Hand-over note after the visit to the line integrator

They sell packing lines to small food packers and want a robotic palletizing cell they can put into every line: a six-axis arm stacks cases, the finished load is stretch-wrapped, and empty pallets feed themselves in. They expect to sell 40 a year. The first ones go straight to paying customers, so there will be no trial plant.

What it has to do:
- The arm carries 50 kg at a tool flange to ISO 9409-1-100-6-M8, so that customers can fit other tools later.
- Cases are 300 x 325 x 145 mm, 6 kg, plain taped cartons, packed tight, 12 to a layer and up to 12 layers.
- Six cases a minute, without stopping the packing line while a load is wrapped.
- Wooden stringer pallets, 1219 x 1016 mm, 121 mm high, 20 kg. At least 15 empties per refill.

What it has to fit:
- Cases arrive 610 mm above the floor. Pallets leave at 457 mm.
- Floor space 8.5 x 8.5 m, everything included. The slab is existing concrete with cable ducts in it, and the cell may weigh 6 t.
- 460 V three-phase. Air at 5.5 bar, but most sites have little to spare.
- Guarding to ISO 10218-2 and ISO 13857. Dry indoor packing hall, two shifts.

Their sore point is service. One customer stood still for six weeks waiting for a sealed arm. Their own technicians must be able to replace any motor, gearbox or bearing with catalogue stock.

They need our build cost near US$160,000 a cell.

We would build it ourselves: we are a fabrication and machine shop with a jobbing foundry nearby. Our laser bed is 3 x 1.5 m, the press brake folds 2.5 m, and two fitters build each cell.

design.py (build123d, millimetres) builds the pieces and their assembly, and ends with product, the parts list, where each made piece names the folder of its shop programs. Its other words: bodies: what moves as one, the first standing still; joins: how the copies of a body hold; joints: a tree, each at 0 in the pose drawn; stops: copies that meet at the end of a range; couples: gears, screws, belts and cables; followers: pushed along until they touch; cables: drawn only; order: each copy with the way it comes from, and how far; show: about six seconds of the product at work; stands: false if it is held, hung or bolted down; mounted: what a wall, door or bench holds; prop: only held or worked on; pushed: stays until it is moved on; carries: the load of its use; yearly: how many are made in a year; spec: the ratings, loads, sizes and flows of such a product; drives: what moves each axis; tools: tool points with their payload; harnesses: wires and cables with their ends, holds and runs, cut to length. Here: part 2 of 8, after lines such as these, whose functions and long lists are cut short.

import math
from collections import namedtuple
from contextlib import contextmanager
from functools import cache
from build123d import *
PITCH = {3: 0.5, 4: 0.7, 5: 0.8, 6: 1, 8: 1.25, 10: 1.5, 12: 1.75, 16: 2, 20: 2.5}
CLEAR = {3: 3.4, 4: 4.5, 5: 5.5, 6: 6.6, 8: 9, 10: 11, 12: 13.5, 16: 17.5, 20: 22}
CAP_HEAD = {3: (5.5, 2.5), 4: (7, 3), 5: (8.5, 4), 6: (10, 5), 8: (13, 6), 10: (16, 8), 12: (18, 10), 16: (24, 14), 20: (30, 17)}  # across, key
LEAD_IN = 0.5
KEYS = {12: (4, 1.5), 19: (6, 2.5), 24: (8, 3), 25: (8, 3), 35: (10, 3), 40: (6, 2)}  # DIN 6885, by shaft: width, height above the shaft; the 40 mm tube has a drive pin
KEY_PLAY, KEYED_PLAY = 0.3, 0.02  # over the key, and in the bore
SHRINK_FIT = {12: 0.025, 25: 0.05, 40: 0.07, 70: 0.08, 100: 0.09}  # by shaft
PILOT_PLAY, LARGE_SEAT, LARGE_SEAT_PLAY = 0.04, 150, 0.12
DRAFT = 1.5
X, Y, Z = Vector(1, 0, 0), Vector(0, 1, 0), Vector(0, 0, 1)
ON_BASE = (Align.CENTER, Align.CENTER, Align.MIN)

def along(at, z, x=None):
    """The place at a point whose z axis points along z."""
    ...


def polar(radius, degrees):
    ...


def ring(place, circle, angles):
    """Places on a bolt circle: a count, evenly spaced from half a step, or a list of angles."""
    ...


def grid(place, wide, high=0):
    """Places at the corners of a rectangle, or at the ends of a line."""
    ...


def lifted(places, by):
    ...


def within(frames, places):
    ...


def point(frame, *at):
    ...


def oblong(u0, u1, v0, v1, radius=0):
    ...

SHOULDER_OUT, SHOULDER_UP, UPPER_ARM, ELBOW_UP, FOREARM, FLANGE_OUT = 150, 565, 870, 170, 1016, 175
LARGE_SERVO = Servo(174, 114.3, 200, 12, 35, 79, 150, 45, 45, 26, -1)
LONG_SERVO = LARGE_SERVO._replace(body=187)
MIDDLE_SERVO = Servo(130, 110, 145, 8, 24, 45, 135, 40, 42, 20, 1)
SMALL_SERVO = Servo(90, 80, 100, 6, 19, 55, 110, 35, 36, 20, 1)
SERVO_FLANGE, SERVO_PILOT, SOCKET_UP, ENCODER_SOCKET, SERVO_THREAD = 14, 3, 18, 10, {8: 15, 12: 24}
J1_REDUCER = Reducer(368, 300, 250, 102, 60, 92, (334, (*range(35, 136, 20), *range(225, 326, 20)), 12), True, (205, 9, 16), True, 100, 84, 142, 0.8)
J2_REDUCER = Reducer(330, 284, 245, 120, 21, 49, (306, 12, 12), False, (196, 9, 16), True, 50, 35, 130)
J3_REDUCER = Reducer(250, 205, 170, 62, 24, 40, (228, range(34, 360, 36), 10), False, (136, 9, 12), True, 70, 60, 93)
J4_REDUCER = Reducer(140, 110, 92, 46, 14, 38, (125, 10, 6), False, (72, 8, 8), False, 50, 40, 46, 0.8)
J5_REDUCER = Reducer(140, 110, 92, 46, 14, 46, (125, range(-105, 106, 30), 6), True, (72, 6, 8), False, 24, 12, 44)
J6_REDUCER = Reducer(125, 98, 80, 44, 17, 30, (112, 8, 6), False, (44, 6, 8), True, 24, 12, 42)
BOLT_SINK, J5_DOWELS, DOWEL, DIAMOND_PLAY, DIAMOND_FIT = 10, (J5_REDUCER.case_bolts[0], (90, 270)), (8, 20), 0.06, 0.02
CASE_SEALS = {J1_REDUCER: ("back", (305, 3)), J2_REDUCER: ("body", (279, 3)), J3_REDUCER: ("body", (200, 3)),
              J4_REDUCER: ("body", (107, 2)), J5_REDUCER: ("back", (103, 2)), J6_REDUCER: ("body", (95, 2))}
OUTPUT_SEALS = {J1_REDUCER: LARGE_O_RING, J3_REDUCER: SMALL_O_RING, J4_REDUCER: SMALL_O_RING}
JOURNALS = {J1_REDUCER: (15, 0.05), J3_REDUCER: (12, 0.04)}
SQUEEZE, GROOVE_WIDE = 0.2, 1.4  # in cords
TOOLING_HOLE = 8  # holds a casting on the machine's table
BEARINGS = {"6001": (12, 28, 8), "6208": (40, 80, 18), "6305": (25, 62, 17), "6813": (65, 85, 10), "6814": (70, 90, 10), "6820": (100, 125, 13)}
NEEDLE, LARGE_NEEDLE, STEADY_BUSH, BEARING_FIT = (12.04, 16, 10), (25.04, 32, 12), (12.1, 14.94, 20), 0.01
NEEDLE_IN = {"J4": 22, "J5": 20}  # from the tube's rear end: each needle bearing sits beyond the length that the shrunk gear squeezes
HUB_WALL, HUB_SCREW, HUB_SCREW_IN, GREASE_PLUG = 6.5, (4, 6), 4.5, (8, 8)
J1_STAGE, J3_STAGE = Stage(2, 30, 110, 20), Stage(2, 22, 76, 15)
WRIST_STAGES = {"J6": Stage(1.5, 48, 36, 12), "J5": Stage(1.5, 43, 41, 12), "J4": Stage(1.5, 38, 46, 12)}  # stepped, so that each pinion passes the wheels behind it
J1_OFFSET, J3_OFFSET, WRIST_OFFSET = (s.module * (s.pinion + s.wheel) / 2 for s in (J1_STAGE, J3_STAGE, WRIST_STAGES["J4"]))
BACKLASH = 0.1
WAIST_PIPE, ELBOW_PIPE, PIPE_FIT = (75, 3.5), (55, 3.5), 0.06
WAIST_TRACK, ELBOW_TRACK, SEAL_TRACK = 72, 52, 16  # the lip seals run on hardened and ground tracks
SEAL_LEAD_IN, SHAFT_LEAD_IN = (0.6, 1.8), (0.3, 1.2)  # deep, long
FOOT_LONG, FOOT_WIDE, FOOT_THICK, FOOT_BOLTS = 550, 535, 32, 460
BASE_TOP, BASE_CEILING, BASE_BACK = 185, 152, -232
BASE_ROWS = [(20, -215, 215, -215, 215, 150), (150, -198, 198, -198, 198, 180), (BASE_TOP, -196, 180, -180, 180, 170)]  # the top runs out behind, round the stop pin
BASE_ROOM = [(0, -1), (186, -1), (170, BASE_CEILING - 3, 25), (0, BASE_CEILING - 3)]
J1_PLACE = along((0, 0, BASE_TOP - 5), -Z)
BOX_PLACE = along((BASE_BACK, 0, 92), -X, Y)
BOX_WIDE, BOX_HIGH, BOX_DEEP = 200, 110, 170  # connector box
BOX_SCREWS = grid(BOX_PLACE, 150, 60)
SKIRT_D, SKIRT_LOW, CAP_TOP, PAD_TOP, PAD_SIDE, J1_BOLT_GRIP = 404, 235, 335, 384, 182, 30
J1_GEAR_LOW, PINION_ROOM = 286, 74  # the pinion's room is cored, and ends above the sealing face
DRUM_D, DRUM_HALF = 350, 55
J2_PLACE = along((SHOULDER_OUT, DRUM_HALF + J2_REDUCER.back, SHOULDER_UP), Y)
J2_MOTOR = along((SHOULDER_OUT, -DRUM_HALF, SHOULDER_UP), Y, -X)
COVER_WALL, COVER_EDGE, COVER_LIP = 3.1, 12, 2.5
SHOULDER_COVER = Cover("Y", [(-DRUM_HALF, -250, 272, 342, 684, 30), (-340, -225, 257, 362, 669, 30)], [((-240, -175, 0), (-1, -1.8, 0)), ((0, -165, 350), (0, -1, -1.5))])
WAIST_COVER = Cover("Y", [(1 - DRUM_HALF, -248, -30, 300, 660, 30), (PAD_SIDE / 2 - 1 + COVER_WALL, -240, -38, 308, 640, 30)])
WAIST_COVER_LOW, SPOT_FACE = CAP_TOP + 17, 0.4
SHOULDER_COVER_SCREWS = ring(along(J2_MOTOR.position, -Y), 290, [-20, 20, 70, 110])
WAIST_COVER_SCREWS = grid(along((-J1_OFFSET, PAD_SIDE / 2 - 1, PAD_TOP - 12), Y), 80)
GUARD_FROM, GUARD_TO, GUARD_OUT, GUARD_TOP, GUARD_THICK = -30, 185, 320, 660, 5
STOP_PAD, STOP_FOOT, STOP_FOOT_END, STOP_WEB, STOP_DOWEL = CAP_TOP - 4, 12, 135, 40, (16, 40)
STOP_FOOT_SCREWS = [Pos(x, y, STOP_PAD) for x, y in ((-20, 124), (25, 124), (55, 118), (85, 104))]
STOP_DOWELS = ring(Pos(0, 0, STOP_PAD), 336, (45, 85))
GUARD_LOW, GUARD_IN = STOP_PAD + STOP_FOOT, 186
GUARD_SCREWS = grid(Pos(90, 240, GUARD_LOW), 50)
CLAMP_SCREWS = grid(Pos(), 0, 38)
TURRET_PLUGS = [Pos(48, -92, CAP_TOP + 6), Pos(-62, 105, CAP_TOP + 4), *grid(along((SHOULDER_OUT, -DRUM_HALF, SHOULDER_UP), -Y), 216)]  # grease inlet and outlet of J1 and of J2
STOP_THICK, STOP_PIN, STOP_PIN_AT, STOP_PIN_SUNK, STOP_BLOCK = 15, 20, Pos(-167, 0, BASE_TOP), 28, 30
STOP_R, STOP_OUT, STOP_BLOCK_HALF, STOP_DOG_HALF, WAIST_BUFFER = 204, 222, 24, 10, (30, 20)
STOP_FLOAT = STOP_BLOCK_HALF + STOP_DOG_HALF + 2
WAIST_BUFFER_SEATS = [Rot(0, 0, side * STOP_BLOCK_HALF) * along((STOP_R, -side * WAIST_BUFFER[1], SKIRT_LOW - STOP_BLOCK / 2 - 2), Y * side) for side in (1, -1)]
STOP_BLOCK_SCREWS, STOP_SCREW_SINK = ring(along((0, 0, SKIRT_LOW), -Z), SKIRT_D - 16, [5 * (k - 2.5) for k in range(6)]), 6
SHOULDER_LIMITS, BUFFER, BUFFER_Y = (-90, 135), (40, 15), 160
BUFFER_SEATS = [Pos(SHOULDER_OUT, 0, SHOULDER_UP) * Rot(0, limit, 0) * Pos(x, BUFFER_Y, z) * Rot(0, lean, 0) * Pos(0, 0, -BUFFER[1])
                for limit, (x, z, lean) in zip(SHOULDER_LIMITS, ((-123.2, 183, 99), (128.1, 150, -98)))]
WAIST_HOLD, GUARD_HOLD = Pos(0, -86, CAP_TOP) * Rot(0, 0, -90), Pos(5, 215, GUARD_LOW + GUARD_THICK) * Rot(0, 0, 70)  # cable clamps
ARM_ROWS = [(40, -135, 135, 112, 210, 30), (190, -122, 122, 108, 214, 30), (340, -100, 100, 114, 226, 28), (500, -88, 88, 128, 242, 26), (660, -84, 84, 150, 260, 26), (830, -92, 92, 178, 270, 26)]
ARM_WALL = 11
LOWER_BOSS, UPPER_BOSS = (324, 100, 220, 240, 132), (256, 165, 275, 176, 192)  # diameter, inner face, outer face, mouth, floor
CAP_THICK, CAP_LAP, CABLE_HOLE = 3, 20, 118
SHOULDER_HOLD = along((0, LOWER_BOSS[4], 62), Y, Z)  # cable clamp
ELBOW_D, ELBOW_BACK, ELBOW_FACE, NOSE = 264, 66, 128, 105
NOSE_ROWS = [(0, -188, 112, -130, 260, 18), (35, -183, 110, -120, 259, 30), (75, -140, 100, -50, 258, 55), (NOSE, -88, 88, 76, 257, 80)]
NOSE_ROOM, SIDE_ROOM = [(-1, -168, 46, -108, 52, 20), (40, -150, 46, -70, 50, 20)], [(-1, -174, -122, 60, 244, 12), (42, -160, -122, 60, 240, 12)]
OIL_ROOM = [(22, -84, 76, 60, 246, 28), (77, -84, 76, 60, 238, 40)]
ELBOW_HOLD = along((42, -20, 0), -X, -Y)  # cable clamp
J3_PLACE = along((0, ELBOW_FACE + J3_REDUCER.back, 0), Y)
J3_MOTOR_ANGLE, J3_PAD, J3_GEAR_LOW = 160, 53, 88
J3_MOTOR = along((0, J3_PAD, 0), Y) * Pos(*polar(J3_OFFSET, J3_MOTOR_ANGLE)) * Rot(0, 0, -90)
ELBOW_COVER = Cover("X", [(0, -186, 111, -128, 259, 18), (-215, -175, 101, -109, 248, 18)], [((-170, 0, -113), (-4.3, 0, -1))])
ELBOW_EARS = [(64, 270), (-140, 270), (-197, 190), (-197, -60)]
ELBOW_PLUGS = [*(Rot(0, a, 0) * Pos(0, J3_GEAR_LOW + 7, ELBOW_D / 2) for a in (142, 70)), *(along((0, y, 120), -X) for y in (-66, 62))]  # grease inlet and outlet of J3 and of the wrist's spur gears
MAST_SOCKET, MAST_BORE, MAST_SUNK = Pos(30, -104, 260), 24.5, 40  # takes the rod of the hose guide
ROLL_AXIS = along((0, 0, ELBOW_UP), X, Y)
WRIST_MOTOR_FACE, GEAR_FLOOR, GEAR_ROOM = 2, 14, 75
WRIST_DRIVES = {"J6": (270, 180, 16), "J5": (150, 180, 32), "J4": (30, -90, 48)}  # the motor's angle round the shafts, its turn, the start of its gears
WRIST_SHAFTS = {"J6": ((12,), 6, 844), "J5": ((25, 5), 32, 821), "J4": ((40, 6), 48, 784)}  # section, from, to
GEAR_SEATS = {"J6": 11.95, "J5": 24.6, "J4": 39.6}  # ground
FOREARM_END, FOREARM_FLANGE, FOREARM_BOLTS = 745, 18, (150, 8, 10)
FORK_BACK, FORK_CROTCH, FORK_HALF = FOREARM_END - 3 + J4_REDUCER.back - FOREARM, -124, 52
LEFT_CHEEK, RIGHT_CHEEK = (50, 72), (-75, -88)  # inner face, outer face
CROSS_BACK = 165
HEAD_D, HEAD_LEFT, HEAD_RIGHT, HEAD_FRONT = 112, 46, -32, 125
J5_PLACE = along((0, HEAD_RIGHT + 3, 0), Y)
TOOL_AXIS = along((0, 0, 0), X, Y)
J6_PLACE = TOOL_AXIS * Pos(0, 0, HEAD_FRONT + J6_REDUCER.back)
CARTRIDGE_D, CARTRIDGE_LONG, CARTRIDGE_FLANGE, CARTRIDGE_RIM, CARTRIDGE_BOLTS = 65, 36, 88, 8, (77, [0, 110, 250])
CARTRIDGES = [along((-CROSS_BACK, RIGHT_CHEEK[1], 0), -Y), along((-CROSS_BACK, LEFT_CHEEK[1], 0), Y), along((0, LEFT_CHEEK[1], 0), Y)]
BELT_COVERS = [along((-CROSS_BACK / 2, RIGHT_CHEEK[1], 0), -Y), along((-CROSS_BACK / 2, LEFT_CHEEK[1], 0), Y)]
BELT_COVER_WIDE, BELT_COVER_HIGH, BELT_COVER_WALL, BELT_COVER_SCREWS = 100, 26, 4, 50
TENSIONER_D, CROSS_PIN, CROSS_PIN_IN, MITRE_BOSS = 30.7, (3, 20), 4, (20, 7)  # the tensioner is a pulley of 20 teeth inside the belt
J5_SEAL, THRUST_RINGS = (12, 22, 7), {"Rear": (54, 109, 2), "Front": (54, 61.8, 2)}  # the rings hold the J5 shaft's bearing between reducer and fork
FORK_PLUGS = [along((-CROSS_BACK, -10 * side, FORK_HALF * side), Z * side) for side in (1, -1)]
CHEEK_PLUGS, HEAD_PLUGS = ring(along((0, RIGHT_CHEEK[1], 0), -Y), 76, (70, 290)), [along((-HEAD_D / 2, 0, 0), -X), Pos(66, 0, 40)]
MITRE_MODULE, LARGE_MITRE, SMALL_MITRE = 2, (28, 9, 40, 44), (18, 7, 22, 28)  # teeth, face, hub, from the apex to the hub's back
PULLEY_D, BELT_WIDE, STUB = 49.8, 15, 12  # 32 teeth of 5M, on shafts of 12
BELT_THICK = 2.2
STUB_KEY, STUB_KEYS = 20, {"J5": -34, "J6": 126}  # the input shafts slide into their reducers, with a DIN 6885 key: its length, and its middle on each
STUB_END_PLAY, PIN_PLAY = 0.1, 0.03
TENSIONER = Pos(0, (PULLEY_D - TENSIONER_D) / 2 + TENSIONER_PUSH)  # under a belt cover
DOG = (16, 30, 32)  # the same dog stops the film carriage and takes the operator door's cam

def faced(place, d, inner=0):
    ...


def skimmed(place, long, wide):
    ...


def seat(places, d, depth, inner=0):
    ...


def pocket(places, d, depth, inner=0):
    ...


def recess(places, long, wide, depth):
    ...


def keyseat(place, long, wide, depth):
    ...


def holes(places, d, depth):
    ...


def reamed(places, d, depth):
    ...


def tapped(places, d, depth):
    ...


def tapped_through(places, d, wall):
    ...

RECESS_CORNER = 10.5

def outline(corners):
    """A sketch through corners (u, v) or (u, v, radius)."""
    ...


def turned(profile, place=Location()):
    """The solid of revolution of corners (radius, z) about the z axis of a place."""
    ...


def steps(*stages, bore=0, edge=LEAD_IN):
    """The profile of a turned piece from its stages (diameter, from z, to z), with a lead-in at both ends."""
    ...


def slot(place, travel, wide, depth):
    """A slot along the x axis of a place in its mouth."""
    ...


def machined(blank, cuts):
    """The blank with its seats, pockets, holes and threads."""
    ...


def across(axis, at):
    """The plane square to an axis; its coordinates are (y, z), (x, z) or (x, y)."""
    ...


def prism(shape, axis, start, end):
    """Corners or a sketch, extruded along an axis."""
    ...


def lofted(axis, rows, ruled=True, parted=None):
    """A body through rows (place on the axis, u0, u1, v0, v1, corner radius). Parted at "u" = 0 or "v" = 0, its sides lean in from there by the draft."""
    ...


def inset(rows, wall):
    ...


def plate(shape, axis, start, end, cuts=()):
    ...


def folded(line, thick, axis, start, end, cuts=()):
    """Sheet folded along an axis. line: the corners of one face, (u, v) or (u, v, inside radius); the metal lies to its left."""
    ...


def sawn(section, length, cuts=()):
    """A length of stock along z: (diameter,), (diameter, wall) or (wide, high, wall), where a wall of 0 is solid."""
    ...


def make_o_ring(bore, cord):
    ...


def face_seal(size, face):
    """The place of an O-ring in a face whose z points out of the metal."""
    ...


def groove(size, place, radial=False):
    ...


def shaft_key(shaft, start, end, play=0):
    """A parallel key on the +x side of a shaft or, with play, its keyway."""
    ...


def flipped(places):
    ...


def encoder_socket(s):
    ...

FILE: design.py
def servo_encoder(s):
    end = -s.body - s.brake
    with BuildPart() as encoder:
        add(turned([(0, end), (s.flange / 4, end), (s.flange / 4, end - s.cap, 6), (0, end - s.cap)]))
        add(turned(steps((14, -2 * ENCODER_SOCKET, 0), edge=0), encoder_socket(s)))
    return encoder.part


def servo_seat(s, place):
    """The pilot and the four threads that take a servo."""
    mouth = flipped(place)[0]
    return seat(mouth, s.pilot, SERVO_PILOT + 1) + tapped(ring(mouth, s.circle, 4), s.screw, SERVO_THREAD[s.screw])


def carrier_profile(r, grow, end):
    d, middle = r.carrier - PILOT_PLAY + 2 * grow, -r.long / 2
    return (d, -end, middle - 6 - grow), (d + 8, middle - 6 - grow, middle + 6 + grow), (d, middle + 6 + grow, 0)


def case_holes(r):
    circle, angles, d = r.case_bolts
    mouths = flipped(ring(Pos(0, 0, -r.back), circle, angles))
    return tapped_through(mouths, d, r.back - r.front) if r.case_tapped else holes(mouths, CLEAR[d], r.back - r.front)


def carrier_holes(r):
    circle, angles, d = r.out_bolts
    mouths = ring(Pos(), circle, angles)
    return tapped(mouths, d, 2 * d + 5) if r.out_tapped else holes(mouths, CLEAR[d], r.long) + pocket(flipped(lifted(mouths, -r.long)), CAP_HEAD[d][0] + 1, BOLT_SINK)


def case_seal_gaps(r):
    """What a reducer's own O-ring leaves free of its groove."""
    kind, (bore, cord) = CASE_SEALS[r]
    place = Pos(0, 0, -r.back - 4.5) if kind == "body" else face_seal((bore, cord), along((0, 0, -r.back), -Z))
    return groove((bore, cord), place, kind == "body") - place * make_o_ring(bore - SQUEEZE, cord + SQUEEZE)


@cache
def make_reducer_case(r):
    with BuildPart() as case:
        add(turned(steps((r.body - PILOT_PLAY, -r.long, -8))))
        add(turned(steps((r.flange, -r.back, -r.front))))
        add(turned(steps(*carrier_profile(r, 0.04, r.long), edge=0)), mode=Mode.SUBTRACT)
        if r.shield:
            add(machined(turned(steps((r.body - 2, -r.long, r.shield - r.long), bore=r.sleeve + 1, edge=0)), [c for c in carrier_holes(r) if c.kind == "pocket"]))
        add(case_seal_gaps(r), mode=Mode.SUBTRACT)
    dowels = reamed(ring(along((0, 0, -r.back), -Z), *J5_DOWELS), DOWEL[0], 10) if r is J5_REDUCER else []
    return machined(case.part, case_holes(r) + dowels)


def sleeve_profile(r, grow, end):
    d = r.sleeve + 2 * grow
    return (d, -end, -24 - grow), (d + 4, -24 - grow, -18 + grow), (d, -18 + grow, -8 + grow)


@cache
def make_reducer_carrier(r):
    with BuildPart() as carrier:
        add(turned(steps(*carrier_profile(r, 0, r.long - 1), bore=r.bore + 6 if r.bore >= 40 else 0)))
        add(turned(steps(*sleeve_profile(r, 0.04, r.long), edge=0)), mode=Mode.SUBTRACT)
        if seal := OUTPUT_SEALS.get(r):
            add(groove(seal, face_seal(seal, Pos())), mode=Mode.SUBTRACT)
    return machined(carrier.part, carrier_holes(r))


@cache
def make_reducer_input(r):
    """Keyed where it sits on a motor's shaft or a wrist shaft; a plain bore is a thousandth tight."""
    stages = sleeve_profile(r, 0, r.sleeve_end)
    if r in JOURNALS:
        long, play = JOURNALS[r]
        stages = (r.sleeve - play, -r.sleeve_end, long - r.sleeve_end), *sleeve_profile(r, 0, r.sleeve_end - long)
    with BuildPart() as sleeve:
        add(turned(steps(*stages, bore=r.bore + (KEYED_PLAY if r.bore in KEYS else -r.bore / 1000))))
        if r.bore in KEYS:
            add(shaft_key(r.bore, -r.sleeve_end, 0, KEY_PLAY), mode=Mode.SUBTRACT)
    return sleeve.part


def case_bolts(r, place, z):
    return ring(place * Pos(0, 0, -z), *r.case_bolts[:2])


def out_bolts(r, place, z=0):
    return ring(place * Pos(0, 0, z), *r.out_bolts[:2])


# ---------------------------------------------------------------- Gears: wheels are shrunk on, and pinions keyed


def toothed(blank, module, teeth, start, end):
    """The blank with involute teeth of 20 degrees; a gap lies on +x."""
    pitch, pressure = module * teeth / 2, math.radians(20)
    base, root = pitch * math.cos(pressure), pitch - 1.25 * module

    def flank(radius, side, less=0):
        roll = math.acos(min(base / radius, 1))
        half = (math.pi * module / 4 + BACKLASH / 2) / pitch + math.tan(roll) - roll - math.tan(pressure) + pressure - less / radius
        return polar(radius, side * math.degrees(half))

    corner, low, tip = root + 0.1 * module, root + 0.4 * module, pitch + 1.1 * module
    with BuildSketch() as gap:
        with BuildLine():
            for side in (1, -1):
                ThreePointArc(*(flank(r, side) for r in (low, pitch + 0.1 * module, tip)))
                Line(flank(low, side), flank(corner, side, 0.1 * module))
            ThreePointArc(flank(corner, -1, 0.1 * module), (root, 0), flank(corner, 1, 0.1 * module))
            Line(flank(tip, 1), flank(tip, -1))
        make_face()
    with BuildPart() as gear:
        add(blank)
        with BuildSketch(Plane.XY.offset(start)), PolarLocations(0, teeth):
            add(gap.sketch)
        extrude(amount=end - start, dir=Z, mode=Mode.SUBTRACT)
    gear.part.blank, gear.part.cuts, gear.part.teeth = blank, [], (module, teeth, start, end)
    return gear.part


def wheel(stage, shaft):
    blank = turned(steps((stage.module * (stage.wheel + 2), 0, stage.wide), bore=shaft - SHRINK_FIT[round(shaft)]))
    return toothed(blank, stage.module, stage.wheel, 0, stage.wide)


PINION_HUBS = {"J1": 55, "J3": 20, **{axis: start - WRIST_MOTOR_FACE - SERVO_PILOT - 2 for axis, (_, _, start) in WRIST_DRIVES.items()}}


def hub_screw(axis, servo, out):
    """A place on the axis of a pinion's set screw, so far out from the shaft."""
    return along((0, servo.shaft / 2 + out, HUB_SCREW_IN - PINION_HUBS[axis]), Y)


def pinion(axis, stage, servo):
    hub = PINION_HUBS[axis]
    blank = turned(steps((servo.shaft + 2 * HUB_WALL, -hub, 0), (stage.module * (stage.pinion + 2), 0, stage.wide), bore=servo.shaft + KEYED_PLAY))
    hobbed = toothed(blank, stage.module, stage.pinion, 0, stage.wide)
    with BuildPart() as broached:
        add(hobbed)
        add(shaft_key(servo.shaft, -hub, stage.wide, KEY_PLAY), mode=Mode.SUBTRACT)
    gear, (wide, high) = machined(broached.part, tapped_through(hub_screw(axis, servo, HUB_WALL), HUB_SCREW[0], HUB_WALL + 1)), KEYS[servo.shaft]
    gear.blank, gear.teeth, gear.keyway = blank, hobbed.teeth, (wide, servo.shaft / 2 + high + KEY_PLAY)
    return gear


def wrist_pinion(axis):
    return pinion(axis, WRIST_STAGES[axis], SMALL_SERVO)


@cache
def make_j1_centre_gear():
    return wheel(J1_STAGE, J1_REDUCER.sleeve)


@cache
def make_j1_pinion():
    return pinion("J1", J1_STAGE, LARGE_SERVO)


@cache
def make_j3_centre_gear():
    return wheel(J3_STAGE, J3_REDUCER.sleeve)


@cache
def make_j3_pinion():
    return pinion("J3", J3_STAGE, MIDDLE_SERVO)


@cache
def make_j4_gear():
    return wheel(WRIST_STAGES["J4"], GEAR_SEATS["J4"])


@cache
def make_j5_gear():
    return wheel(WRIST_STAGES["J5"], GEAR_SEATS["J5"])


@cache
def make_j6_gear():
    return wheel(WRIST_STAGES["J6"], GEAR_SEATS["J6"])


@cache
def make_j4_pinion():
    return wrist_pinion("J4")


@cache
def make_j5_pinion():
    return wrist_pinion("J5")


@cache
def make_j6_pinion():
    return wrist_pinion("J6")


def pin_hole(z, across_d=STUB + 1, play=0):
    return reamed(along((across_d / 2, 0, z), X), CROSS_PIN[0] + play, across_d)


@cache
def make_mitre_gear(size, bore, boss=False):
    """A bought mitre gear: its apex is the origin, its hub points to +z, and a gap lies on +x. With a boss before its teeth it is pinned there."""
    teeth, face, hub, back = size
    m, cone = MITRE_MODULE, MITRE_MODULE * teeth / math.sqrt(2)

    def spot(distance, high):
        high *= distance / cone
        return (distance + high) / math.sqrt(2), (distance - high) / math.sqrt(2)

    def gap(distance):
        side = [(-1.25 * m, 0.5 * m), (-0.55 * m, 0.62 * m), (0, 0.81 * m), (0.55 * m, 1.08 * m), (1.3 * m, 1.58 * m)]
        corners = [(spot(distance, high), wide * distance / cone) for high, wide in side + [(h, -w) for h, w in side[::-1]]]
        return Face(Wire.make_polygon([(r, y, z) for (r, z), y in corners]))

    toe, heel = spot(cone - face, -1.6 * m), spot(cone, -1.6 * m)
    with BuildPart() as space:
        loft([gap(cone - face - 1), gap(cone + 1)], ruled=True)
    with BuildPart() as gear:
        add(turned([(bore / 2, toe[1]), toe, spot(cone - face, m), spot(cone, m), heel, (hub / 2, heel[1]), (hub / 2, back), (bore / 2, back)]))
        with PolarLocations(0, teeth):
            add(space.part, mode=Mode.SUBTRACT)
        if boss:
            add(turned(steps((*MITRE_BOSS, back), bore=bore, edge=0)))
    return machined(gear.part, pin_hole(MITRE_BOSS[1] + CROSS_PIN_IN if boss else back - CROSS_PIN_IN, hub + 1))


# ---------------------------------------------------------------- Base


@cache
def base_skin():
    with BuildPart() as base:
        with BuildSketch():
            RectangleRounded(FOOT_LONG, FOOT_WIDE, 40)
        extrude(amount=FOOT_THICK, taper=DRAFT)
        add(lofted("Z", BASE_ROWS))
        fillet(base.faces().filter_by(Plane.XY).sort_by(Axis.Z)[1].inner_wires()[0].edges(), 12)
        add(lofted("Z", [(20, BASE_BACK - 6, -150, -112, 112, 8), (150, BASE_BACK - 2, -150, -108, 108, 8)]))
    return base.part


FOOT_TOOLING, CEILING_TOOLING = grid(Pos(0, 0, FOOT_THICK), 300, 490), ring(Pos(0, 0, BASE_TOP), 276, 4)


def base_room():
    return turned(BASE_ROOM)


@cache
def make_base():
    under, top, feet = along((0, 0, 0), -Z), Pos(0, 0, BASE_TOP), grid(Pos(0, 0, FOOT_THICK), FOOT_BOLTS, FOOT_BOLTS)
    return machined(base_skin() - base_room(), [
        *skimmed(under, FOOT_LONG, FOOT_WIDE), *pocket(lifted(under, 3 - BASE_CEILING), 250, 3),
        *faced(top, 400), *seat(top, J1_REDUCER.carrier, 5), *seat(lifted(top, -5), WAIST_TRACK - PIPE_FIT, 29),
        *holes(flipped(out_bolts(J1_REDUCER, J1_PLACE)), CLEAR[16], 28), *pocket(feet, 42, 2), *holes(feet, CLEAR[20], FOOT_THICK),
        *holes(FOOT_TOOLING + CEILING_TOOLING, TOOLING_HOLE, 38), *reamed(STOP_PIN_AT, STOP_PIN, STOP_PIN_SUNK),
        *recess(Pos(FOOT_LONG / 2 + 13, 0, FOOT_THICK), 30, 160, FOOT_THICK + 0.5),  # the edge that locates the arm on its pedestal
        *recess(lifted(BOX_PLACE, 7), BOX_WIDE + 40, BOX_HIGH + 6, 7), *pocket(BOX_PLACE, 80, 75), *tapped(BOX_SCREWS, 6, 16)])


def with_ground_seats(section, length, spans, d, lead_in=(0, 0), cuts=()):
    """Sawn round stock, ground down to d over each span (from, to), with a lead-in on both ends."""
    tube, (deep, long), cones = sawn(section, length, cuts), lead_in, []
    with BuildPart() as pipe:
        add(tube)
        add([turned(steps((section[0] + 1, *span), bore=d, edge=0)) for span in spans], mode=Mode.SUBTRACT)
        for end, inward in ((0, long), (length, -long)) if deep else ():
            r = (d if any(end in span for span in spans) else section[0]) / 2
            add(turned([(r - deep, end), (r + deep, end), (r + deep, end + 2 * inward)]), mode=Mode.SUBTRACT)
            cones.append(sorted([(r - deep, end), (r, end + inward)], key=lambda corner: corner[1]))
    pipe.part.blank, pipe.part.cuts, pipe.part.ground, pipe.part.lead_ins = tube.blank, tube.cuts, [(d, *span) for span in spans], cones
    return pipe.part


@cache
def make_waist_pipe():
    length = CAP_TOP - BASE_CEILING
    return with_ground_seats(WAIST_PIPE, length, [(length - SEAL_TRACK, length), (0, BASE_TOP - 5 - BASE_CEILING)], WAIST_TRACK, SEAL_LEAD_IN)


def sector(d, bore, middle, half):
    with BuildSketch() as shape:
        add(disc(d, bore))
        add(outline([(0, 0), polar(d, middle - half), polar(d, middle + half)]), mode=Mode.INTERSECT)
    return shape.sketch


@cache
def make_waist_stop_ring():
    bore, r = J1_REDUCER.body + 0.6, -STOP_PIN_AT.position.X
    with BuildSketch() as shape:
        add([disc(356, bore), sector(SKIRT_D, bore, 180, STOP_FLOAT + 14), sector(2 * STOP_OUT + 6, bore, 180, STOP_DOG_HALF + 2)])
        with BuildLine(mode=Mode.PRIVATE) as track:
            CenterArc((0, 0), r, 180 - STOP_FLOAT, 2 * STOP_FLOAT)
        SlotArc(track.wire(), STOP_PIN + 0.4, mode=Mode.SUBTRACT)
    return plate(shape.sketch, "Z", BASE_TOP, BASE_TOP + STOP_THICK)


@cache
def make_waist_stop_dog():
    low = BASE_TOP + STOP_THICK
    return plate(sector(2 * STOP_OUT, J1_REDUCER.flange + 4, 180, STOP_DOG_HALF), "Z", low, low + STOP_BLOCK)


@cache
def make_stop_dog():
    return sawn((*DOG[:2], 0), DOG[2])


@cache
def make_waist_stop_pin():  # its head keeps the ring down
    return machined(turned(steps((STOP_PIN + 0.03, -STOP_PIN_SUNK, STOP_THICK + 0.3), (28, STOP_THICK + 0.3, STOP_THICK + 4))), [])


@cache
def make_waist_stop_block():
    left, right = ([tuple(point(place, u, 0, 0)[:2]) for u in (-40, 40)] for place in WAIST_BUFFER_SEATS)
    with BuildSketch() as shape:
        add(disc(2 * STOP_OUT, J1_REDUCER.flange + 2))
        add(outline(left + right[::-1]), mode=Mode.INTERSECT)
    mouths = lifted(STOP_BLOCK_SCREWS, STOP_BLOCK)
    return plate(shape.sketch, "Z", SKIRT_LOW - STOP_BLOCK, SKIRT_LOW, pocket(mouths, 14, STOP_SCREW_SINK) + holes(mouths, CLEAR[8], STOP_BLOCK) + tapped(WAIST_BUFFER_SEATS, 8, 10))


# ---------------------------------------------------------------- Turret


@cache
def turret_skin():
    rim, half, pad = SKIRT_D / 2, PAD_SIDE / 2, -J1_OFFSET
    with BuildPart() as turret:
        add(turned([(0, SKIRT_LOW), (rim, SKIRT_LOW), (rim, CAP_TOP - 4, 14), (0, CAP_TOP + 14)]))
        add(lofted("Z", [(320, 45, 192, -72, 72, 25), (400, 52, 230, -49, 49, 20), (500, 45, 285, -45, 45, 20)], parted="v"))
        drum = [(0, -DRUM_HALF), (DRUM_D / 2 - 14, -DRUM_HALF), (DRUM_D / 2, 0), (DRUM_D / 2 - 4, DRUM_HALF), (0, DRUM_HALF)]
        add(turned(drum, along((SHOULDER_OUT, 0, SHOULDER_UP), Y, Z)))
        add(turned(steps((112, 310, PAD_TOP - 10), edge=0), Pos(pad, 0)))
        add(lofted("Y", [(y, pad - half - grow, pad + half + grow, PAD_TOP - 24 - grow, PAD_TOP + 2 + grow, 5) for y, grow in ((-half, 0), (0, 2.5), (half + 2, 0))]))
    return turret.part


TURRET_TOOLING = ring(Pos(0, 0, CAP_TOP + 2), 350, [125, 235, 315])


def grease_ports(places, walls):
    return [c for place, wall in zip(places, walls) for c in holes(place, 6, wall) + tapped(place, GREASE_PLUG[0], GREASE_PLUG[1] + 4)]


def column_pocket():
    return lofted("X", [(72, -22, 22, 354, 398, 10), (265, -27, 27, 350, 400, 10)], parted="u")


def turret_room():
    floor = BASE_TOP - 5 + J1_REDUCER.back - 3
    waist = turned([(0, SKIRT_LOW - 1), (182, SKIRT_LOW - 1), (181, floor), (145, floor), (143, floor + 37), (0, floor + 37)])
    shoulder = turned([(0, -20), (130, -20, 8), (138, DRUM_HALF + 1), (0, DRUM_HALF + 1)], along((SHOULDER_OUT, 0, SHOULDER_UP), Y))
    pinion_room = turned(steps((PINION_ROOM, J1_GEAR_LOW - 4, J1_GEAR_LOW + 38), edge=0), Pos(-J1_OFFSET, 0))
    return [waist + pinion_room, shoulder, column_pocket()]


@cache
def make_turret():
    floor = BASE_TOP - 5 + J1_REDUCER.back
    under, left, right = along((0, 0, floor), -Z), J2_PLACE * Pos(0, 0, -J2_REDUCER.back), along(J2_MOTOR.position, -Y)
    ring_bolts, pad = case_bolts(J1_REDUCER, J1_PLACE, J1_REDUCER.back), Pos(-J1_OFFSET, 0, PAD_TOP)
    return machined(turret_skin() - turret_room(), [
        *faced(along((0, 0, SKIRT_LOW), -Z), SKIRT_D, 360), *pocket(along((0, 0, SKIRT_LOW), -Z), J1_REDUCER.flange + 4, floor - SKIRT_LOW, 280),
        *seat(under, J1_REDUCER.body, 11, 280), *pocket(lifted(under, -11), 230, 26), *seat(lifted(under, -37), BEARINGS["6820"][1] - BEARING_FIT, 13), *pocket(lifted(under, -50), 112, 2),
        *holes(TURRET_TOOLING, TOOLING_HOLE, 68),
        *holes(ring_bolts, CLEAR[12], 66), *pocket(flipped(lifted(ring_bolts, -66)), 22, 66 - J1_BOLT_GRIP),
        *seat(lifted(under, -52), 85, 8), *pocket(lifted(under, -60), 79, 19), *recess(Pos(0, -92, CAP_TOP + 9), 70, 36, 9), *tapped(within(WAIST_HOLD, CLAMP_SCREWS), 5, 9),
        *grease_ports(TURRET_PLUGS, (33, 34, 38, 38)), *tapped(STOP_BLOCK_SCREWS, 8, 28),
        *recess(Pos(75, 141, STOP_PAD + 16), 230, 124, 16), *recess(Pos(-45, 164, STOP_PAD + 16), 60, 78, 16), *tapped(STOP_FOOT_SCREWS, 10, 16),
        *reamed(STOP_DOWELS, STOP_DOWEL[0], STOP_DOWEL[1] - STOP_FOOT + 1),
        *recess(lifted(pad, 6), PAD_SIDE + 8, PAD_SIDE + 24, 6), *seat(pad, LARGE_SERVO.pilot, SERVO_PILOT + 1), *pocket(lifted(pad, -4), 70, 60),
        *tapped_through(ring(pad, LARGE_SERVO.circle, 4), 12, 26),
        *faced(left, DRUM_D, 270), *seat(left, J2_REDUCER.body, 15, 270), *pocket(lifted(left, -15), J2_REDUCER.body + LARGE_SEAT_PLAY, 58, 250),
        *tapped(case_bolts(J2_REDUCER, J2_PLACE, J2_REDUCER.back), 12, 26),
        *recess(along((-J1_OFFSET, PAD_SIDE / 2 + 3, PAD_TOP - 11), Y), PAD_SIDE + 30, 38, 4), *tapped(WAIST_COVER_SCREWS, 6, 14),
        *faced(right, DRUM_D - 26), *servo_seat(LONG_SERVO, J2_MOTOR), *pocket(lifted(right, -4), 56, 34), *tapped(SHOULDER_COVER_SCREWS, 6, 13)])


def hood_skin(cover, wall=0, past=0):
    """The outside of a cover, or what lies a wall's thickness under it. past: how far it goes on beyond the mouth."""
    mouth, roof = inset(cover.rows, wall)
    deep = abs(roof[0] - mouth[0])
    with BuildPart() as skin:
        add(lofted(cover.axis, [tuple(a + (b - a) * share for a, b in zip(mouth, roof)) for share in (-past / deep, 1 - wall / deep)]))
        for at, normal in cover.slopes:
            split(bisect_by=Plane(at, z_dir=normal).offset(-wall), keep=Keep.BOTTOM)
        rim = skin.faces().sort_by(getattr(Axis, cover.axis))[0 if roof[0] > mouth[0] else -1].edges()
        fillet(skin.edges() - rim, COVER_EDGE - wall)
    return skin.part

def hood(cover, ears=(), ear_d=0, root=1.4):
    """A vacuum-formed cover, with a lip that widens to an ear at each screw."""
    mouth, roof = (row[0] for row in cover.rows)
    with BuildSketch() as lip:
        add(outline(oblong(*inset(cover.rows, -COVER_LIP)[0][1:])))
        rim = lip.wire()
        for centre in (across(cover.axis, mouth).to_local_coords(place.position) for place in ears):
            with Locations(centre):
                Circle(ear_d / 2)
            fillet(lip.vertices().filter_by(lambda v: rim.distance_to(v) < 0.01).sort_by_distance(centre)[:2], RECESS_CORNER)
    with BuildPart() as shell:
        add(hood_skin(cover))
        if ears:
            add(prism(lip.sketch, cover.axis, mouth, mouth + math.copysign(COVER_WALL, roof - mouth)))
            fillet(next(face for face in shell.faces() if face.inner_wires()).inner_wires()[0].edges(), root)
        add(hood_skin(cover, COVER_WALL, past=1), mode=Mode.SUBTRACT)
    return shell.part


def ear(place, d, high):
    return turned([(0, 0), (d / 2, 0), (d / 2 - high / 12, high), (0, high)], place)


@cache
def make_shoulder_cover():
    over_cap = recess(along((5, -DRUM_HALF, 345), Y), 440, 54, 45)
    return machined(hood(SHOULDER_COVER, SHOULDER_COVER_SCREWS, 36, 2.0), over_cap + holes(lifted(SHOULDER_COVER_SCREWS, COVER_WALL), 7, COVER_WALL))


@cache
def make_waist_cover():
    with BuildPart() as cover:
        add(hood(WAIST_COVER))
        split(bisect_by=across("Z", WAIST_COVER_LOW))
    seats = lifted(WAIST_COVER_SCREWS, COVER_WALL)
    cable_way = recess(along((WAIST_COVER.rows[0][2], 20, 395), X, Y), 180, 110, 40)
    return machined(cover.part, cable_way + pocket(seats, 16, SPOT_FACE) + holes(seats, 7, COVER_WALL))


@cache
def make_cable_guard():
    line = [(GUARD_IN, GUARD_LOW), (GUARD_OUT, GUARD_LOW), (GUARD_OUT, GUARD_TOP - 60), (GUARD_OUT - 70, GUARD_TOP)]
    return folded(line, GUARD_THICK, "X", GUARD_FROM, GUARD_TO, holes(lifted(GUARD_SCREWS, GUARD_THICK), CLEAR[10], GUARD_THICK) + tapped_through(within(GUARD_HOLD, CLAMP_SCREWS), 5, GUARD_THICK))


@cache
def make_cable_guard_wall():
    low, step, out, inner = GUARD_LOW, CAP_TOP + 75, GUARD_OUT, LOWER_BOSS[2] + 16
    corners = [(GUARD_IN, low), (out, low, 12), (out, GUARD_TOP - 60, 12), (out - 70, GUARD_TOP, 5), (inner, GUARD_TOP, 5), (inner, step, 20), (GUARD_IN, step, 10)]
    return plate(corners, "X", GUARD_FROM - GUARD_THICK, GUARD_FROM)


@cache
def make_shoulder_stop():  # an arch with a leg under each buffer: the harness passes through it, and its toe hooks over the foot's end
    rear, front = ([tuple(point(place, u, 0, 0)[::2]) for u in (-22, 22)] for place in BUFFER_SEATS)
    toe, crown = [(front[1][0], STOP_PAD + 1), (STOP_FOOT_END, STOP_PAD + 1), (STOP_FOOT_END, GUARD_LOW)], CAP_TOP + 72
    arch = [(40, GUARD_LOW), (25, crown, 20), (-32, crown, 12), (-32, GUARD_LOW)]
    corners = [*rear, (40, rear[1][1], 30), *front, *toe, *arch, (-64, GUARD_LOW)]
    return plate(corners, "Y", BUFFER_Y - STOP_WEB / 2, BUFFER_Y + STOP_WEB / 2, tapped(BUFFER_SEATS, 8, 10))


@cache
def make_shoulder_stop_foot():
    end, web = STOP_FOOT_END, BUFFER_Y - STOP_WEB / 2
    corners = [(-70, 132, 8), (-36, 132), (-36, 85, 8), (end + 15, 85, 8), (end + 15, web - 1), (end, web - 1), (end, 260, 8), (45, 260, 8), (45, 195, 8), (-70, 195, 8)]
    cuts = holes(lifted(STOP_FOOT_SCREWS, STOP_FOOT), CLEAR[10], STOP_FOOT) + reamed(lifted(STOP_DOWELS, STOP_FOOT), STOP_DOWEL[0], STOP_FOOT + 1) + tapped_through(GUARD_SCREWS, 10, STOP_FOOT)
    return plate(corners, "Z", STOP_PAD, GUARD_LOW, cuts)


BUFFER_THREAD = [{"male": True, "d": 8, "pitch": PITCH[8], "from": [0, 0, 0], "to": [0, 0, -9]}]


@cache
def make_buffer(d, high):
    return turned([(0, -9), (4, -9), (4, 0), (d / 2, 0), (d / 2, high, 3), (0, high)])


# ---------------------------------------------------------------- Upper arm
BOSSES = [(along((0, 0, 0), Y), LOWER_BOSS), (along((0, 0, UPPER_ARM), Y), UPPER_BOSS)]


def cap_screws(place, boss):
    return ring(place * Pos(0, 0, boss[2]), boss[3] + CAP_LAP, 4)


@cache
def upper_arm_skin():
    with BuildPart() as arm:
        add(lofted("Z", ARM_ROWS, ruled=False, parted="u"))
        for place, (d, inner, outer, _, _) in BOSSES:
            add(turned([(0, inner), (d / 2 - 4, inner), (d / 2, inner + 4), (d / 2, outer - 12, 20), (d / 2 - 14, outer), (0, outer)], place))
    return arm.part


@cache
def upper_arm_room():
    with BuildPart() as room:
        add(lofted("Z", inset(ARM_ROWS, ARM_WALL), ruled=False))
        for place, (d, inner, outer, mouth, floor) in BOSSES:
            add(turned(steps((d - 30, inner - 20, floor + 6), edge=0), place), mode=Mode.SUBTRACT)
        for place, (d, inner, outer, mouth, floor) in BOSSES:
            add(turned([(0, floor + 3), (mouth / 2 - 2, floor + 3), (mouth / 2, outer + 1), (0, outer + 1)], place))
    return room.part


ARM_TOOLING = [along((x, 300, z), Y) for z in (300, 570) for x in (-45, 45)]
ROD_FEET = [along((0, 268, z), Y) for z in (480, 660)]  # the pads that carry the hose rail


@cache
def make_upper_arm():
    cuts = [c for foot in ROD_FEET for c in faced(foot, 44) + tapped(foot, 10, 18)] + tapped(within(SHOULDER_HOLD, CLAMP_SCREWS), 5, 9)
    for (place, boss), reducer, sunk in zip(BOSSES, (J2_REDUCER, J3_REDUCER), (4, 3)):
        d, inner, outer, mouth, floor = boss
        inside = flipped(lifted(place, inner))[0]
        cuts += faced(inside, d - 17) + seat(inside, reducer.carrier, sunk) + faced(lifted(place, outer)[0], d - 20, mouth - 10)
        cuts += pocket(lifted(place, floor + 3), mouth - 10, 3) + tapped(cap_screws(place, boss), 5, 11)
        cuts += holes(out_bolts(reducer, place, floor), CLEAR[reducer.out_bolts[2]], floor - inner)
    for place, (near, far) in zip(ARM_TOOLING, [(225, 110)] * 2 + [(252, 134)] * 2):
        cuts += holes(lifted(place, near - 300) + flipped(lifted(place, far - 300)), TOOLING_HOLE, 20)
    cuts += seat(lifted(inside, -sunk), ELBOW_TRACK - PIPE_FIT, floor - inner)
    return machined(upper_arm_casting() - upper_arm_room(), cuts)


@cache
def upper_arm_casting():
    with BuildPart() as arm:
        add(upper_arm_skin())
        for foot in ROD_FEET:
            add(turned([(0, -38), (30, -38), (20, 0), (0, 0)], foot))
    return arm.part


def arm_cap(boss, hole=0):
    with BuildPart() as cap:
        Cylinder(boss[3] / 2 + CAP_LAP, CAP_THICK, align=ON_BASE)
        if hole:
            Hole(hole / 2)
    return machined(cap.part, holes(cap_screws(Pos(0, 0, CAP_THICK - boss[2]), boss), CLEAR[5], CAP_THICK))


@cache
def make_shoulder_cap():
    return arm_cap(LOWER_BOSS, CABLE_HOLE)


@cache
def make_elbow_cap():
    return arm_cap(UPPER_BOSS)


@cache
def make_elbow_pipe():
    shoulder = UPPER_BOSS[1] + 3 - ELBOW_BACK + 2
    return with_ground_seats(ELBOW_PIPE, shoulder + 16, [(0, SEAL_TRACK), (shoulder, shoulder + 16)], ELBOW_TRACK, SEAL_LEAD_IN)


# ---------------------------------------------------------------- Elbow housing and forearm
WRIST_MOTORS = {axis: ROLL_AXIS * Pos(*polar(WRIST_OFFSET, angle), WRIST_MOTOR_FACE) * Rot(0, 0, turn) for axis, (angle, turn, _) in WRIST_DRIVES.items()}
ELBOW_COVER_SCREWS = [along((0, y, z), -X) for y, z in ELBOW_EARS]


@cache
def elbow_skin():
    x, _, z = J3_MOTOR.position
    half = MIDDLE_SERVO.flange / 2 + 2
    with BuildPart() as housing:
        add(lofted("X", NOSE_ROWS, ruled=False))
        add(turned([(0, ELBOW_BACK - 6), (ELBOW_D / 2, ELBOW_BACK + 2, 6), (ELBOW_D / 2, ELBOW_FACE), (0, ELBOW_FACE)], along((0, 0, 0), Y)))
        add(lofted("X", [(0, J3_PAD - 6, 103, z - half - 4, z + half + 4, 4), (x - half, J3_PAD - 2, 99, z - half, z + half, 4)]))
        for place in flipped(ELBOW_COVER_SCREWS):
            add(ear(place, 30, 24))
    return housing.part


def elbow_room():
    return [lofted("X", rows) for rows in (NOSE_ROOM, SIDE_ROOM, OIL_ROOM)]


@cache
def make_elbow_housing():
    left, front = J3_PLACE * Pos(0, 0, -J3_REDUCER.back), ROLL_AXIS * Pos(0, 0, NOSE)
    pad = flipped(J3_MOTOR)[0]
    cuts = [*faced(left, ELBOW_D), *seat(left, J3_REDUCER.body, 23), *pocket(lifted(left, -23), 162, 20), *seat(lifted(left, -43), BEARINGS["6814"][1] - BEARING_FIT, 10),
            *pocket(lifted(left, -53), 82, 1), *seat(lifted(left, -54), 68, 8), *pocket(lifted(left, -62), 59, 24), *tapped(case_bolts(J3_REDUCER, J3_PLACE, J3_REDUCER.back), 10, 23),
            *recess(lifted(pad, 7), 142, 142, 7), *servo_seat(MIDDLE_SERVO, J3_MOTOR), *pocket(lifted(pad, -4), 52, 48),
            *faced(front, 196), *seat(front, BEARINGS["6208"][1] - BEARING_FIT, 9), *pocket(lifted(front, -9), GEAR_ROOM, NOSE - 9 - GEAR_FLOOR),
            *seat(ROLL_AXIS * Pos(0, 0, GEAR_FLOOR), BEARINGS["6001"][1] - BEARING_FIT, 8), *pocket(ROLL_AXIS * Pos(0, 0, GEAR_FLOOR - 8), 22, 1),
            *tapped(ring(front, *FOREARM_BOLTS[:2]), 10, 20), *tapped(ELBOW_COVER_SCREWS, 6, 13), *reamed(MAST_SOCKET, MAST_BORE, MAST_SUNK),
            *grease_ports(ELBOW_PLUGS, (52, 52, 23, 23)), *pocket(lifted(ELBOW_HOLD, 2), 58, 2), *tapped(within(ELBOW_HOLD, CLAMP_SCREWS), 5, 9)]
    for axis, place in WRIST_MOTORS.items():
        mouth, stage = flipped(place)[0], WRIST_STAGES[axis]
        cuts += recess(lifted(mouth, WRIST_MOTOR_FACE), 93, 93, WRIST_MOTOR_FACE) + seat(mouth, SMALL_SERVO.pilot, SERVO_PILOT + 1)
        cuts += tapped(ring(mouth, SMALL_SERVO.circle, 4), 6, 13) + pocket(lifted(mouth, -4), stage.module * (stage.pinion + 4), WRIST_DRIVES[axis][2] + stage.wide - 4)
    return machined(elbow_skin() - elbow_room(), cuts)


@cache
def make_elbow_cover():
    side, reach, deep = along((0, ELBOW_COVER.rows[0][2] + COVER_LIP, 0), Y), ELBOW_D / 2 + 4, 50
    round_drum = pocket(side, 2 * reach, deep) + recess(side * Pos(10 - reach / 2, reach / 2), reach + 20, reach + 22, deep)
    return machined(hood(ELBOW_COVER, ELBOW_COVER_SCREWS, 30), round_drum + holes(lifted(ELBOW_COVER_SCREWS, COVER_WALL), 7, COVER_WALL))


@cache
def forearm_skin():
    flange = NOSE + FOREARM_FLANGE
    return turned([(0, NOSE), (86, NOSE), (86, flange), (62, flange), (62, flange + 15), (61, 240, 300), (53, 480, 600), (52, FOREARM_END), (0, FOREARM_END)])


def forearm_room():
    return turned([(0, NOSE - 1), (33, NOSE - 1), (33, NOSE + 20), (50, NOSE + 40, 10), (50, 240), (42, 480), (42, FOREARM_END - 55, 10), (22, FOREARM_END - 32), (22, FOREARM_END + 1), (0, FOREARM_END + 1)])


@cache
def make_forearm():
    back, tip, bolts = along((0, 0, NOSE), -Z), Pos(0, 0, FOREARM_END), ring(Pos(0, 0, NOSE), *FOREARM_BOLTS[:2])
    return machined(forearm_skin() - forearm_room(), [
        *faced(back, 174, 60), *seat(back, BEARINGS["6208"][1] - BEARING_FIT, 9.2, 60), *holes(flipped(bolts), CLEAR[10], FOREARM_FLANGE),
        *faced(tip, 106, 40), *faced(Pos(0, 0, NOSE + FOREARM_FLANGE), 174, 124.02), *seat(tip, J4_REDUCER.carrier, 3, 40), *seat(lifted(tip, -3), 52, 8, 40), *tapped(out_bolts(J4_REDUCER, tip, -3), 8, 17)])


def wrist_shaft(axis, cuts=()):
    section, start, end = WRIST_SHAFTS[axis]
    return with_ground_seats(section, end - start, [(0, WRIST_DRIVES[axis][2] + WRIST_STAGES[axis].wide - start)], GEAR_SEATS[axis], SHAFT_LEAD_IN, cuts)


def pinned_at(axis, from_apex):
    """How far along a wrist shaft its mitre gear is pinned."""
    return FOREARM - CROSS_BACK - from_apex - WRIST_SHAFTS[axis][1]


J5_PIN = along((WRIST_SHAFTS["J5"][0][0] / 2, 0, pinned_at("J5", LARGE_MITRE[3] - CROSS_PIN_IN)), X)  # ends in the tube's wall, clear of the J6 shaft
J4_PIN, DRIVE_PIN = along((WRIST_SHAFTS["J4"][0][0] / 2, 0, WRIST_SHAFTS["J4"][2] - WRIST_SHAFTS["J4"][1] - 14), X), (6, 8)  # drives the J4 reducer's input


@cache
def make_j4_shaft():
    return wrist_shaft("J4", reamed(along((0, 0, 0), -Z), LARGE_NEEDLE[1] - 0.03, NEEDLE_IN["J4"] + LARGE_NEEDLE[2]) + reamed(J4_PIN, *DRIVE_PIN))


@cache
def make_j5_shaft():
    _, start, end = WRIST_SHAFTS["J5"]
    bore = NEEDLE[1] - 0.02  # N6
    seats = reamed(along((0, 0, 0), -Z), bore, NEEDLE_IN["J5"] + NEEDLE[2]) + reamed(Pos(0, 0, end - start), bore, NEEDLE[2])
    return wrist_shaft("J5", seats + reamed(J5_PIN, CROSS_PIN[0], 3))


@cache
def make_j6_shaft():
    return wrist_shaft("J6", pin_hole(pinned_at("J6", MITRE_BOSS[1] + CROSS_PIN_IN)))


# ---------------------------------------------------------------- Wrist


@cache
def fork_skin():
    left, right = LEFT_CHEEK[1], RIGHT_CHEEK[1]
    with BuildPart() as fork:
        with BuildSketch(across("Y", left)):
            Circle(FORK_HALF)
            Polygon((FORK_BACK + 8, 0), (FORK_BACK + 12, -FORK_HALF), (0, -FORK_HALF), (0, FORK_HALF), (FORK_BACK + 12, FORK_HALF), align=None)
        extrude(amount=left - right)
        add(turned(steps((J5_REDUCER.flange + 2, right, RIGHT_CHEEK[0] + 8), edge=0), along((0, 0, 0), Y)))
        add(turned([(0, FORK_BACK), (70, FORK_BACK), (70, FORK_BACK + 24, 6), (48, FORK_BACK + 62), (0, FORK_BACK + 62)], TOOL_AXIS))
        gap = [(z, FORK_CROTCH - grow, 120, RIGHT_CHEEK[0] + 4 - grow, LEFT_CHEEK[0] + grow, 8) for z, grow in ((-80, 2), (0, 0), (80, 2))]
        add(lofted("Z", gap), mode=Mode.SUBTRACT)
    return fork.part


@cache
def make_wrist_fork():
    back, cheek, middle = along((FORK_BACK, 0, 0), -X, Y), along((0, RIGHT_CHEEK[1], 0), -Y), (FORK_BACK + 72) / 2
    cuts = [*skimmed(along((middle, LEFT_CHEEK[1], 0), Y), 320, 110), *skimmed(along((middle, RIGHT_CHEEK[1], 0), -Y), 320, 146),
            *faced(back, 142), *seat(back, J4_REDUCER.body, 10), *seat(lifted(back, -10), BEARINGS["6305"][1] - BEARING_FIT, 19), *pocket(lifted(back, -29), 59.2, 42),
            *tapped(case_bolts(J4_REDUCER, back, 0), 6, 13),
            *seat(cheek, J5_SEAL[1], J5_SEAL[2] + 1), *reamed(ring(cheek, *J5_DOWELS), DOWEL[0], 18), *tapped_through(CHEEK_PLUGS, GREASE_PLUG[0], 13), *grease_ports(FORK_PLUGS, (21, 21)),
            *holes(cheek, 16, 18), *holes(flipped(case_bolts(J5_REDUCER, along((0, RIGHT_CHEEK[1], 0), Y), 0)), CLEAR[6], 18)]
    for side in (1, -1):
        cuts += recess(along((0, RIGHT_CHEEK[0] + 12, 73 * side), Z * side), 170, 24, 73.5)
    for place, deep in zip(CARTRIDGES, (-RIGHT_CHEEK[1], LEFT_CHEEK[1] + 1, 24)):
        cuts += pocket(place, CARTRIDGE_FLANGE + 1, CARTRIDGE_RIM) + seat(lifted(place, -CARTRIDGE_RIM), CARTRIDGE_D, deep - CARTRIDGE_RIM)
        mouths = ring(place * Pos(0, 0, -CARTRIDGE_RIM), *CARTRIDGE_BOLTS)
        cuts += tapped_through(mouths, 5, deep - CARTRIDGE_RIM) if place is CARTRIDGES[2] else tapped(mouths, 5, 10)
    for place in BELT_COVERS:
        cuts += tapped_through(grid(place, BELT_COVER_SCREWS), 6, 23) + tapped_through(place * TENSIONER, 6, 23)
    return machined(fork_skin(), cuts)


@cache
def head_skin():
    with BuildPart() as head:
        add(turned(steps((HEAD_D, HEAD_RIGHT, HEAD_LEFT), edge=3), along((0, 0, 0), Y, -X)))
        add(lofted("X", [(10, -28, 42, -46, 46, 14), (100, -30, 36, -36, 36, 20)], parted="v"))
        add(turned([(0, 74), (30, 76), (63, 106, 8), (63, HEAD_FRONT), (0, HEAD_FRONT)], TOOL_AXIS))
    return head.part


@cache
def make_wrist_head():
    left, right, front = along((0, HEAD_LEFT, 0), Y), along((0, HEAD_RIGHT, 0), -Y), TOOL_AXIS * Pos(0, 0, HEAD_FRONT)
    return machined(head_skin(), [
        *faced(front, 128), *seat(front, J6_REDUCER.body, 15), *pocket(lifted(front, -15), 36, 62), *seat(lifted(front, -77), BEARINGS["6001"][1] - BEARING_FIT, 8), *holes(lifted(front, -85), 24, 24),
        *tapped(case_bolts(J6_REDUCER, front, 0), 6, 14), *grease_ports(HEAD_PLUGS, (31, 23)),
        *faced(left, HEAD_D), *seat(left, BEARINGS["6813"][1] - BEARING_FIT, 10), *pocket(lifted(left, -10), 78, 2), *pocket(lifted(left, -12), 52, 56),
        *faced(right, HEAD_D), *seat(right, J5_REDUCER.carrier, 3), *tapped(flipped(out_bolts(J5_REDUCER, J5_PLACE)), 8, 17)])


@cache
def make_bearing_cartridge():  # its flange is bedded in sealant and its bearings have lip seals, which keeps the grease from the belt
    r, wide, e = (BEARINGS["6001"][1] - BEARING_FIT) / 2, BEARINGS["6001"][2], LEAD_IN
    skin = steps((CARTRIDGE_D - 0.02, -CARTRIDGE_LONG, -CARTRIDGE_RIM), (CARTRIDGE_FLANGE, -CARTRIDGE_RIM, 0))[:-2]
    bore = [(r + e, 0), (r, -e), (r, -wide), (r - 2, -wide), (r - 2, wide - CARTRIDGE_LONG), (r, wide - CARTRIDGE_LONG), (r, e - CARTRIDGE_LONG), (r + e, -CARTRIDGE_LONG)]
    return machined(turned(skin + bore), holes(ring(Pos(), *CARTRIDGE_BOLTS), CLEAR[5], CARTRIDGE_RIM))


def thrust_ring(name):
    bore, outside, thick = THRUST_RINGS[name]
    return plate(disc(outside, bore), "Z", 0, thick)


@cache
def make_rear_thrust_ring():
    return thrust_ring("Rear")


@cache
def make_front_thrust_ring():
    return thrust_ring("Front")


@cache
def make_cross_shaft():
    collar = -CARTRIDGE_LONG - 8
    return machined(turned(steps((STUB + BEARING_FIT, collar - 14, collar), (15, collar, -CARTRIDGE_LONG), (STUB + BEARING_FIT, -CARTRIDGE_LONG, 20))), pin_hole(collar - CROSS_PIN_IN))


def stub_keyseat(axis):
    wide, high = KEYS[STUB]
    return keyseat(along((STUB / 2, 0, STUB_KEYS[axis]), X), STUB_KEY, wide, wide - high)


@cache
def make_stub_key():
    wide, high = KEYS[STUB]
    return slot(Pos(0, 0, high) * Rot(0, 0, 90), STUB_KEY - wide, wide, wide)


@cache
def make_j5_input_shaft():  # retaining compound keeps it in the reducer's sleeve
    return machined(turned(steps((STUB - KEYED_PLAY, -48, 20))), stub_keyseat("J5"))


@cache
def make_j6_input_shaft():  # its shoulder passes the mitre gear's thrust on to the reducer's sleeve
    shoulder = J6_PLACE.position.X - J6_REDUCER.sleeve_end - STUB_END_PLAY
    profile = steps((STUB - KEYED_PLAY, SMALL_MITRE[3] - 14, 48), (15, 48, 52), (22, 52, shoulder), (STUB - KEYED_PLAY, shoulder, 139))
    return machined(turned(profile), pin_hole(SMALL_MITRE[3] - CROSS_PIN_IN, play=PIN_PLAY) + stub_keyseat("J6"))


@cache
def make_wrist_pulley():
    return turned(steps((15, 0, 2), (PULLEY_D + 5, 2, 3), (PULLEY_D, 3, 19), (PULLEY_D + 5, 19, 20), bore=STUB + BEARING_FIT, edge=0))


@cache
def make_wrist_belt():  # round both pulleys and over the tensioner; its teeth are left off
    pulley, idler = X * CROSS_BACK / 2, TENSIONER.position
    span = idler - pulley
    normal = math.degrees(math.atan2(span.Y, span.X) - math.acos((PULLEY_D - TENSIONER_D) / 2 / span.length))
    with BuildPart() as belt:
        with BuildSketch():
            for grow, mode in ((BELT_THICK, Mode.ADD), (0, Mode.SUBTRACT)):
                a, b = PULLEY_D / 2 + grow, TENSIONER_D / 2 + grow
                off, on = pulley + polar(a, normal), idler + polar(b, normal)
                with BuildLine():
                    Line(Y * -a, pulley - Y * a)
                    ThreePointArc(pulley - Y * a, pulley + X * a, off)
                    Line(off, on)
                    RadiusArc(on, idler + Y * b, -b)
                    mirror(about=Plane.YZ)
                make_face(mode=mode)
        extrude(amount=BELT_WIDE / 2, both=True)
    return belt.part


@cache
def make_tensioner_stud():  # its eccentric is drawn centred
    return turned(steps((6, -12, 0), (12, 0, 2.9), (8, 2.9, 19.1), (12, 19.1, 21), edge=0))


@cache
def make_tensioner_roller():
    return turned(steps((TENSIONER_D, 3, 19), bore=8.06))


TENSIONER_THREAD = [{"male": True, "d": 6, "pitch": PITCH[6], "from": [0, 0, 0], "to": [0, 0, -12]}]
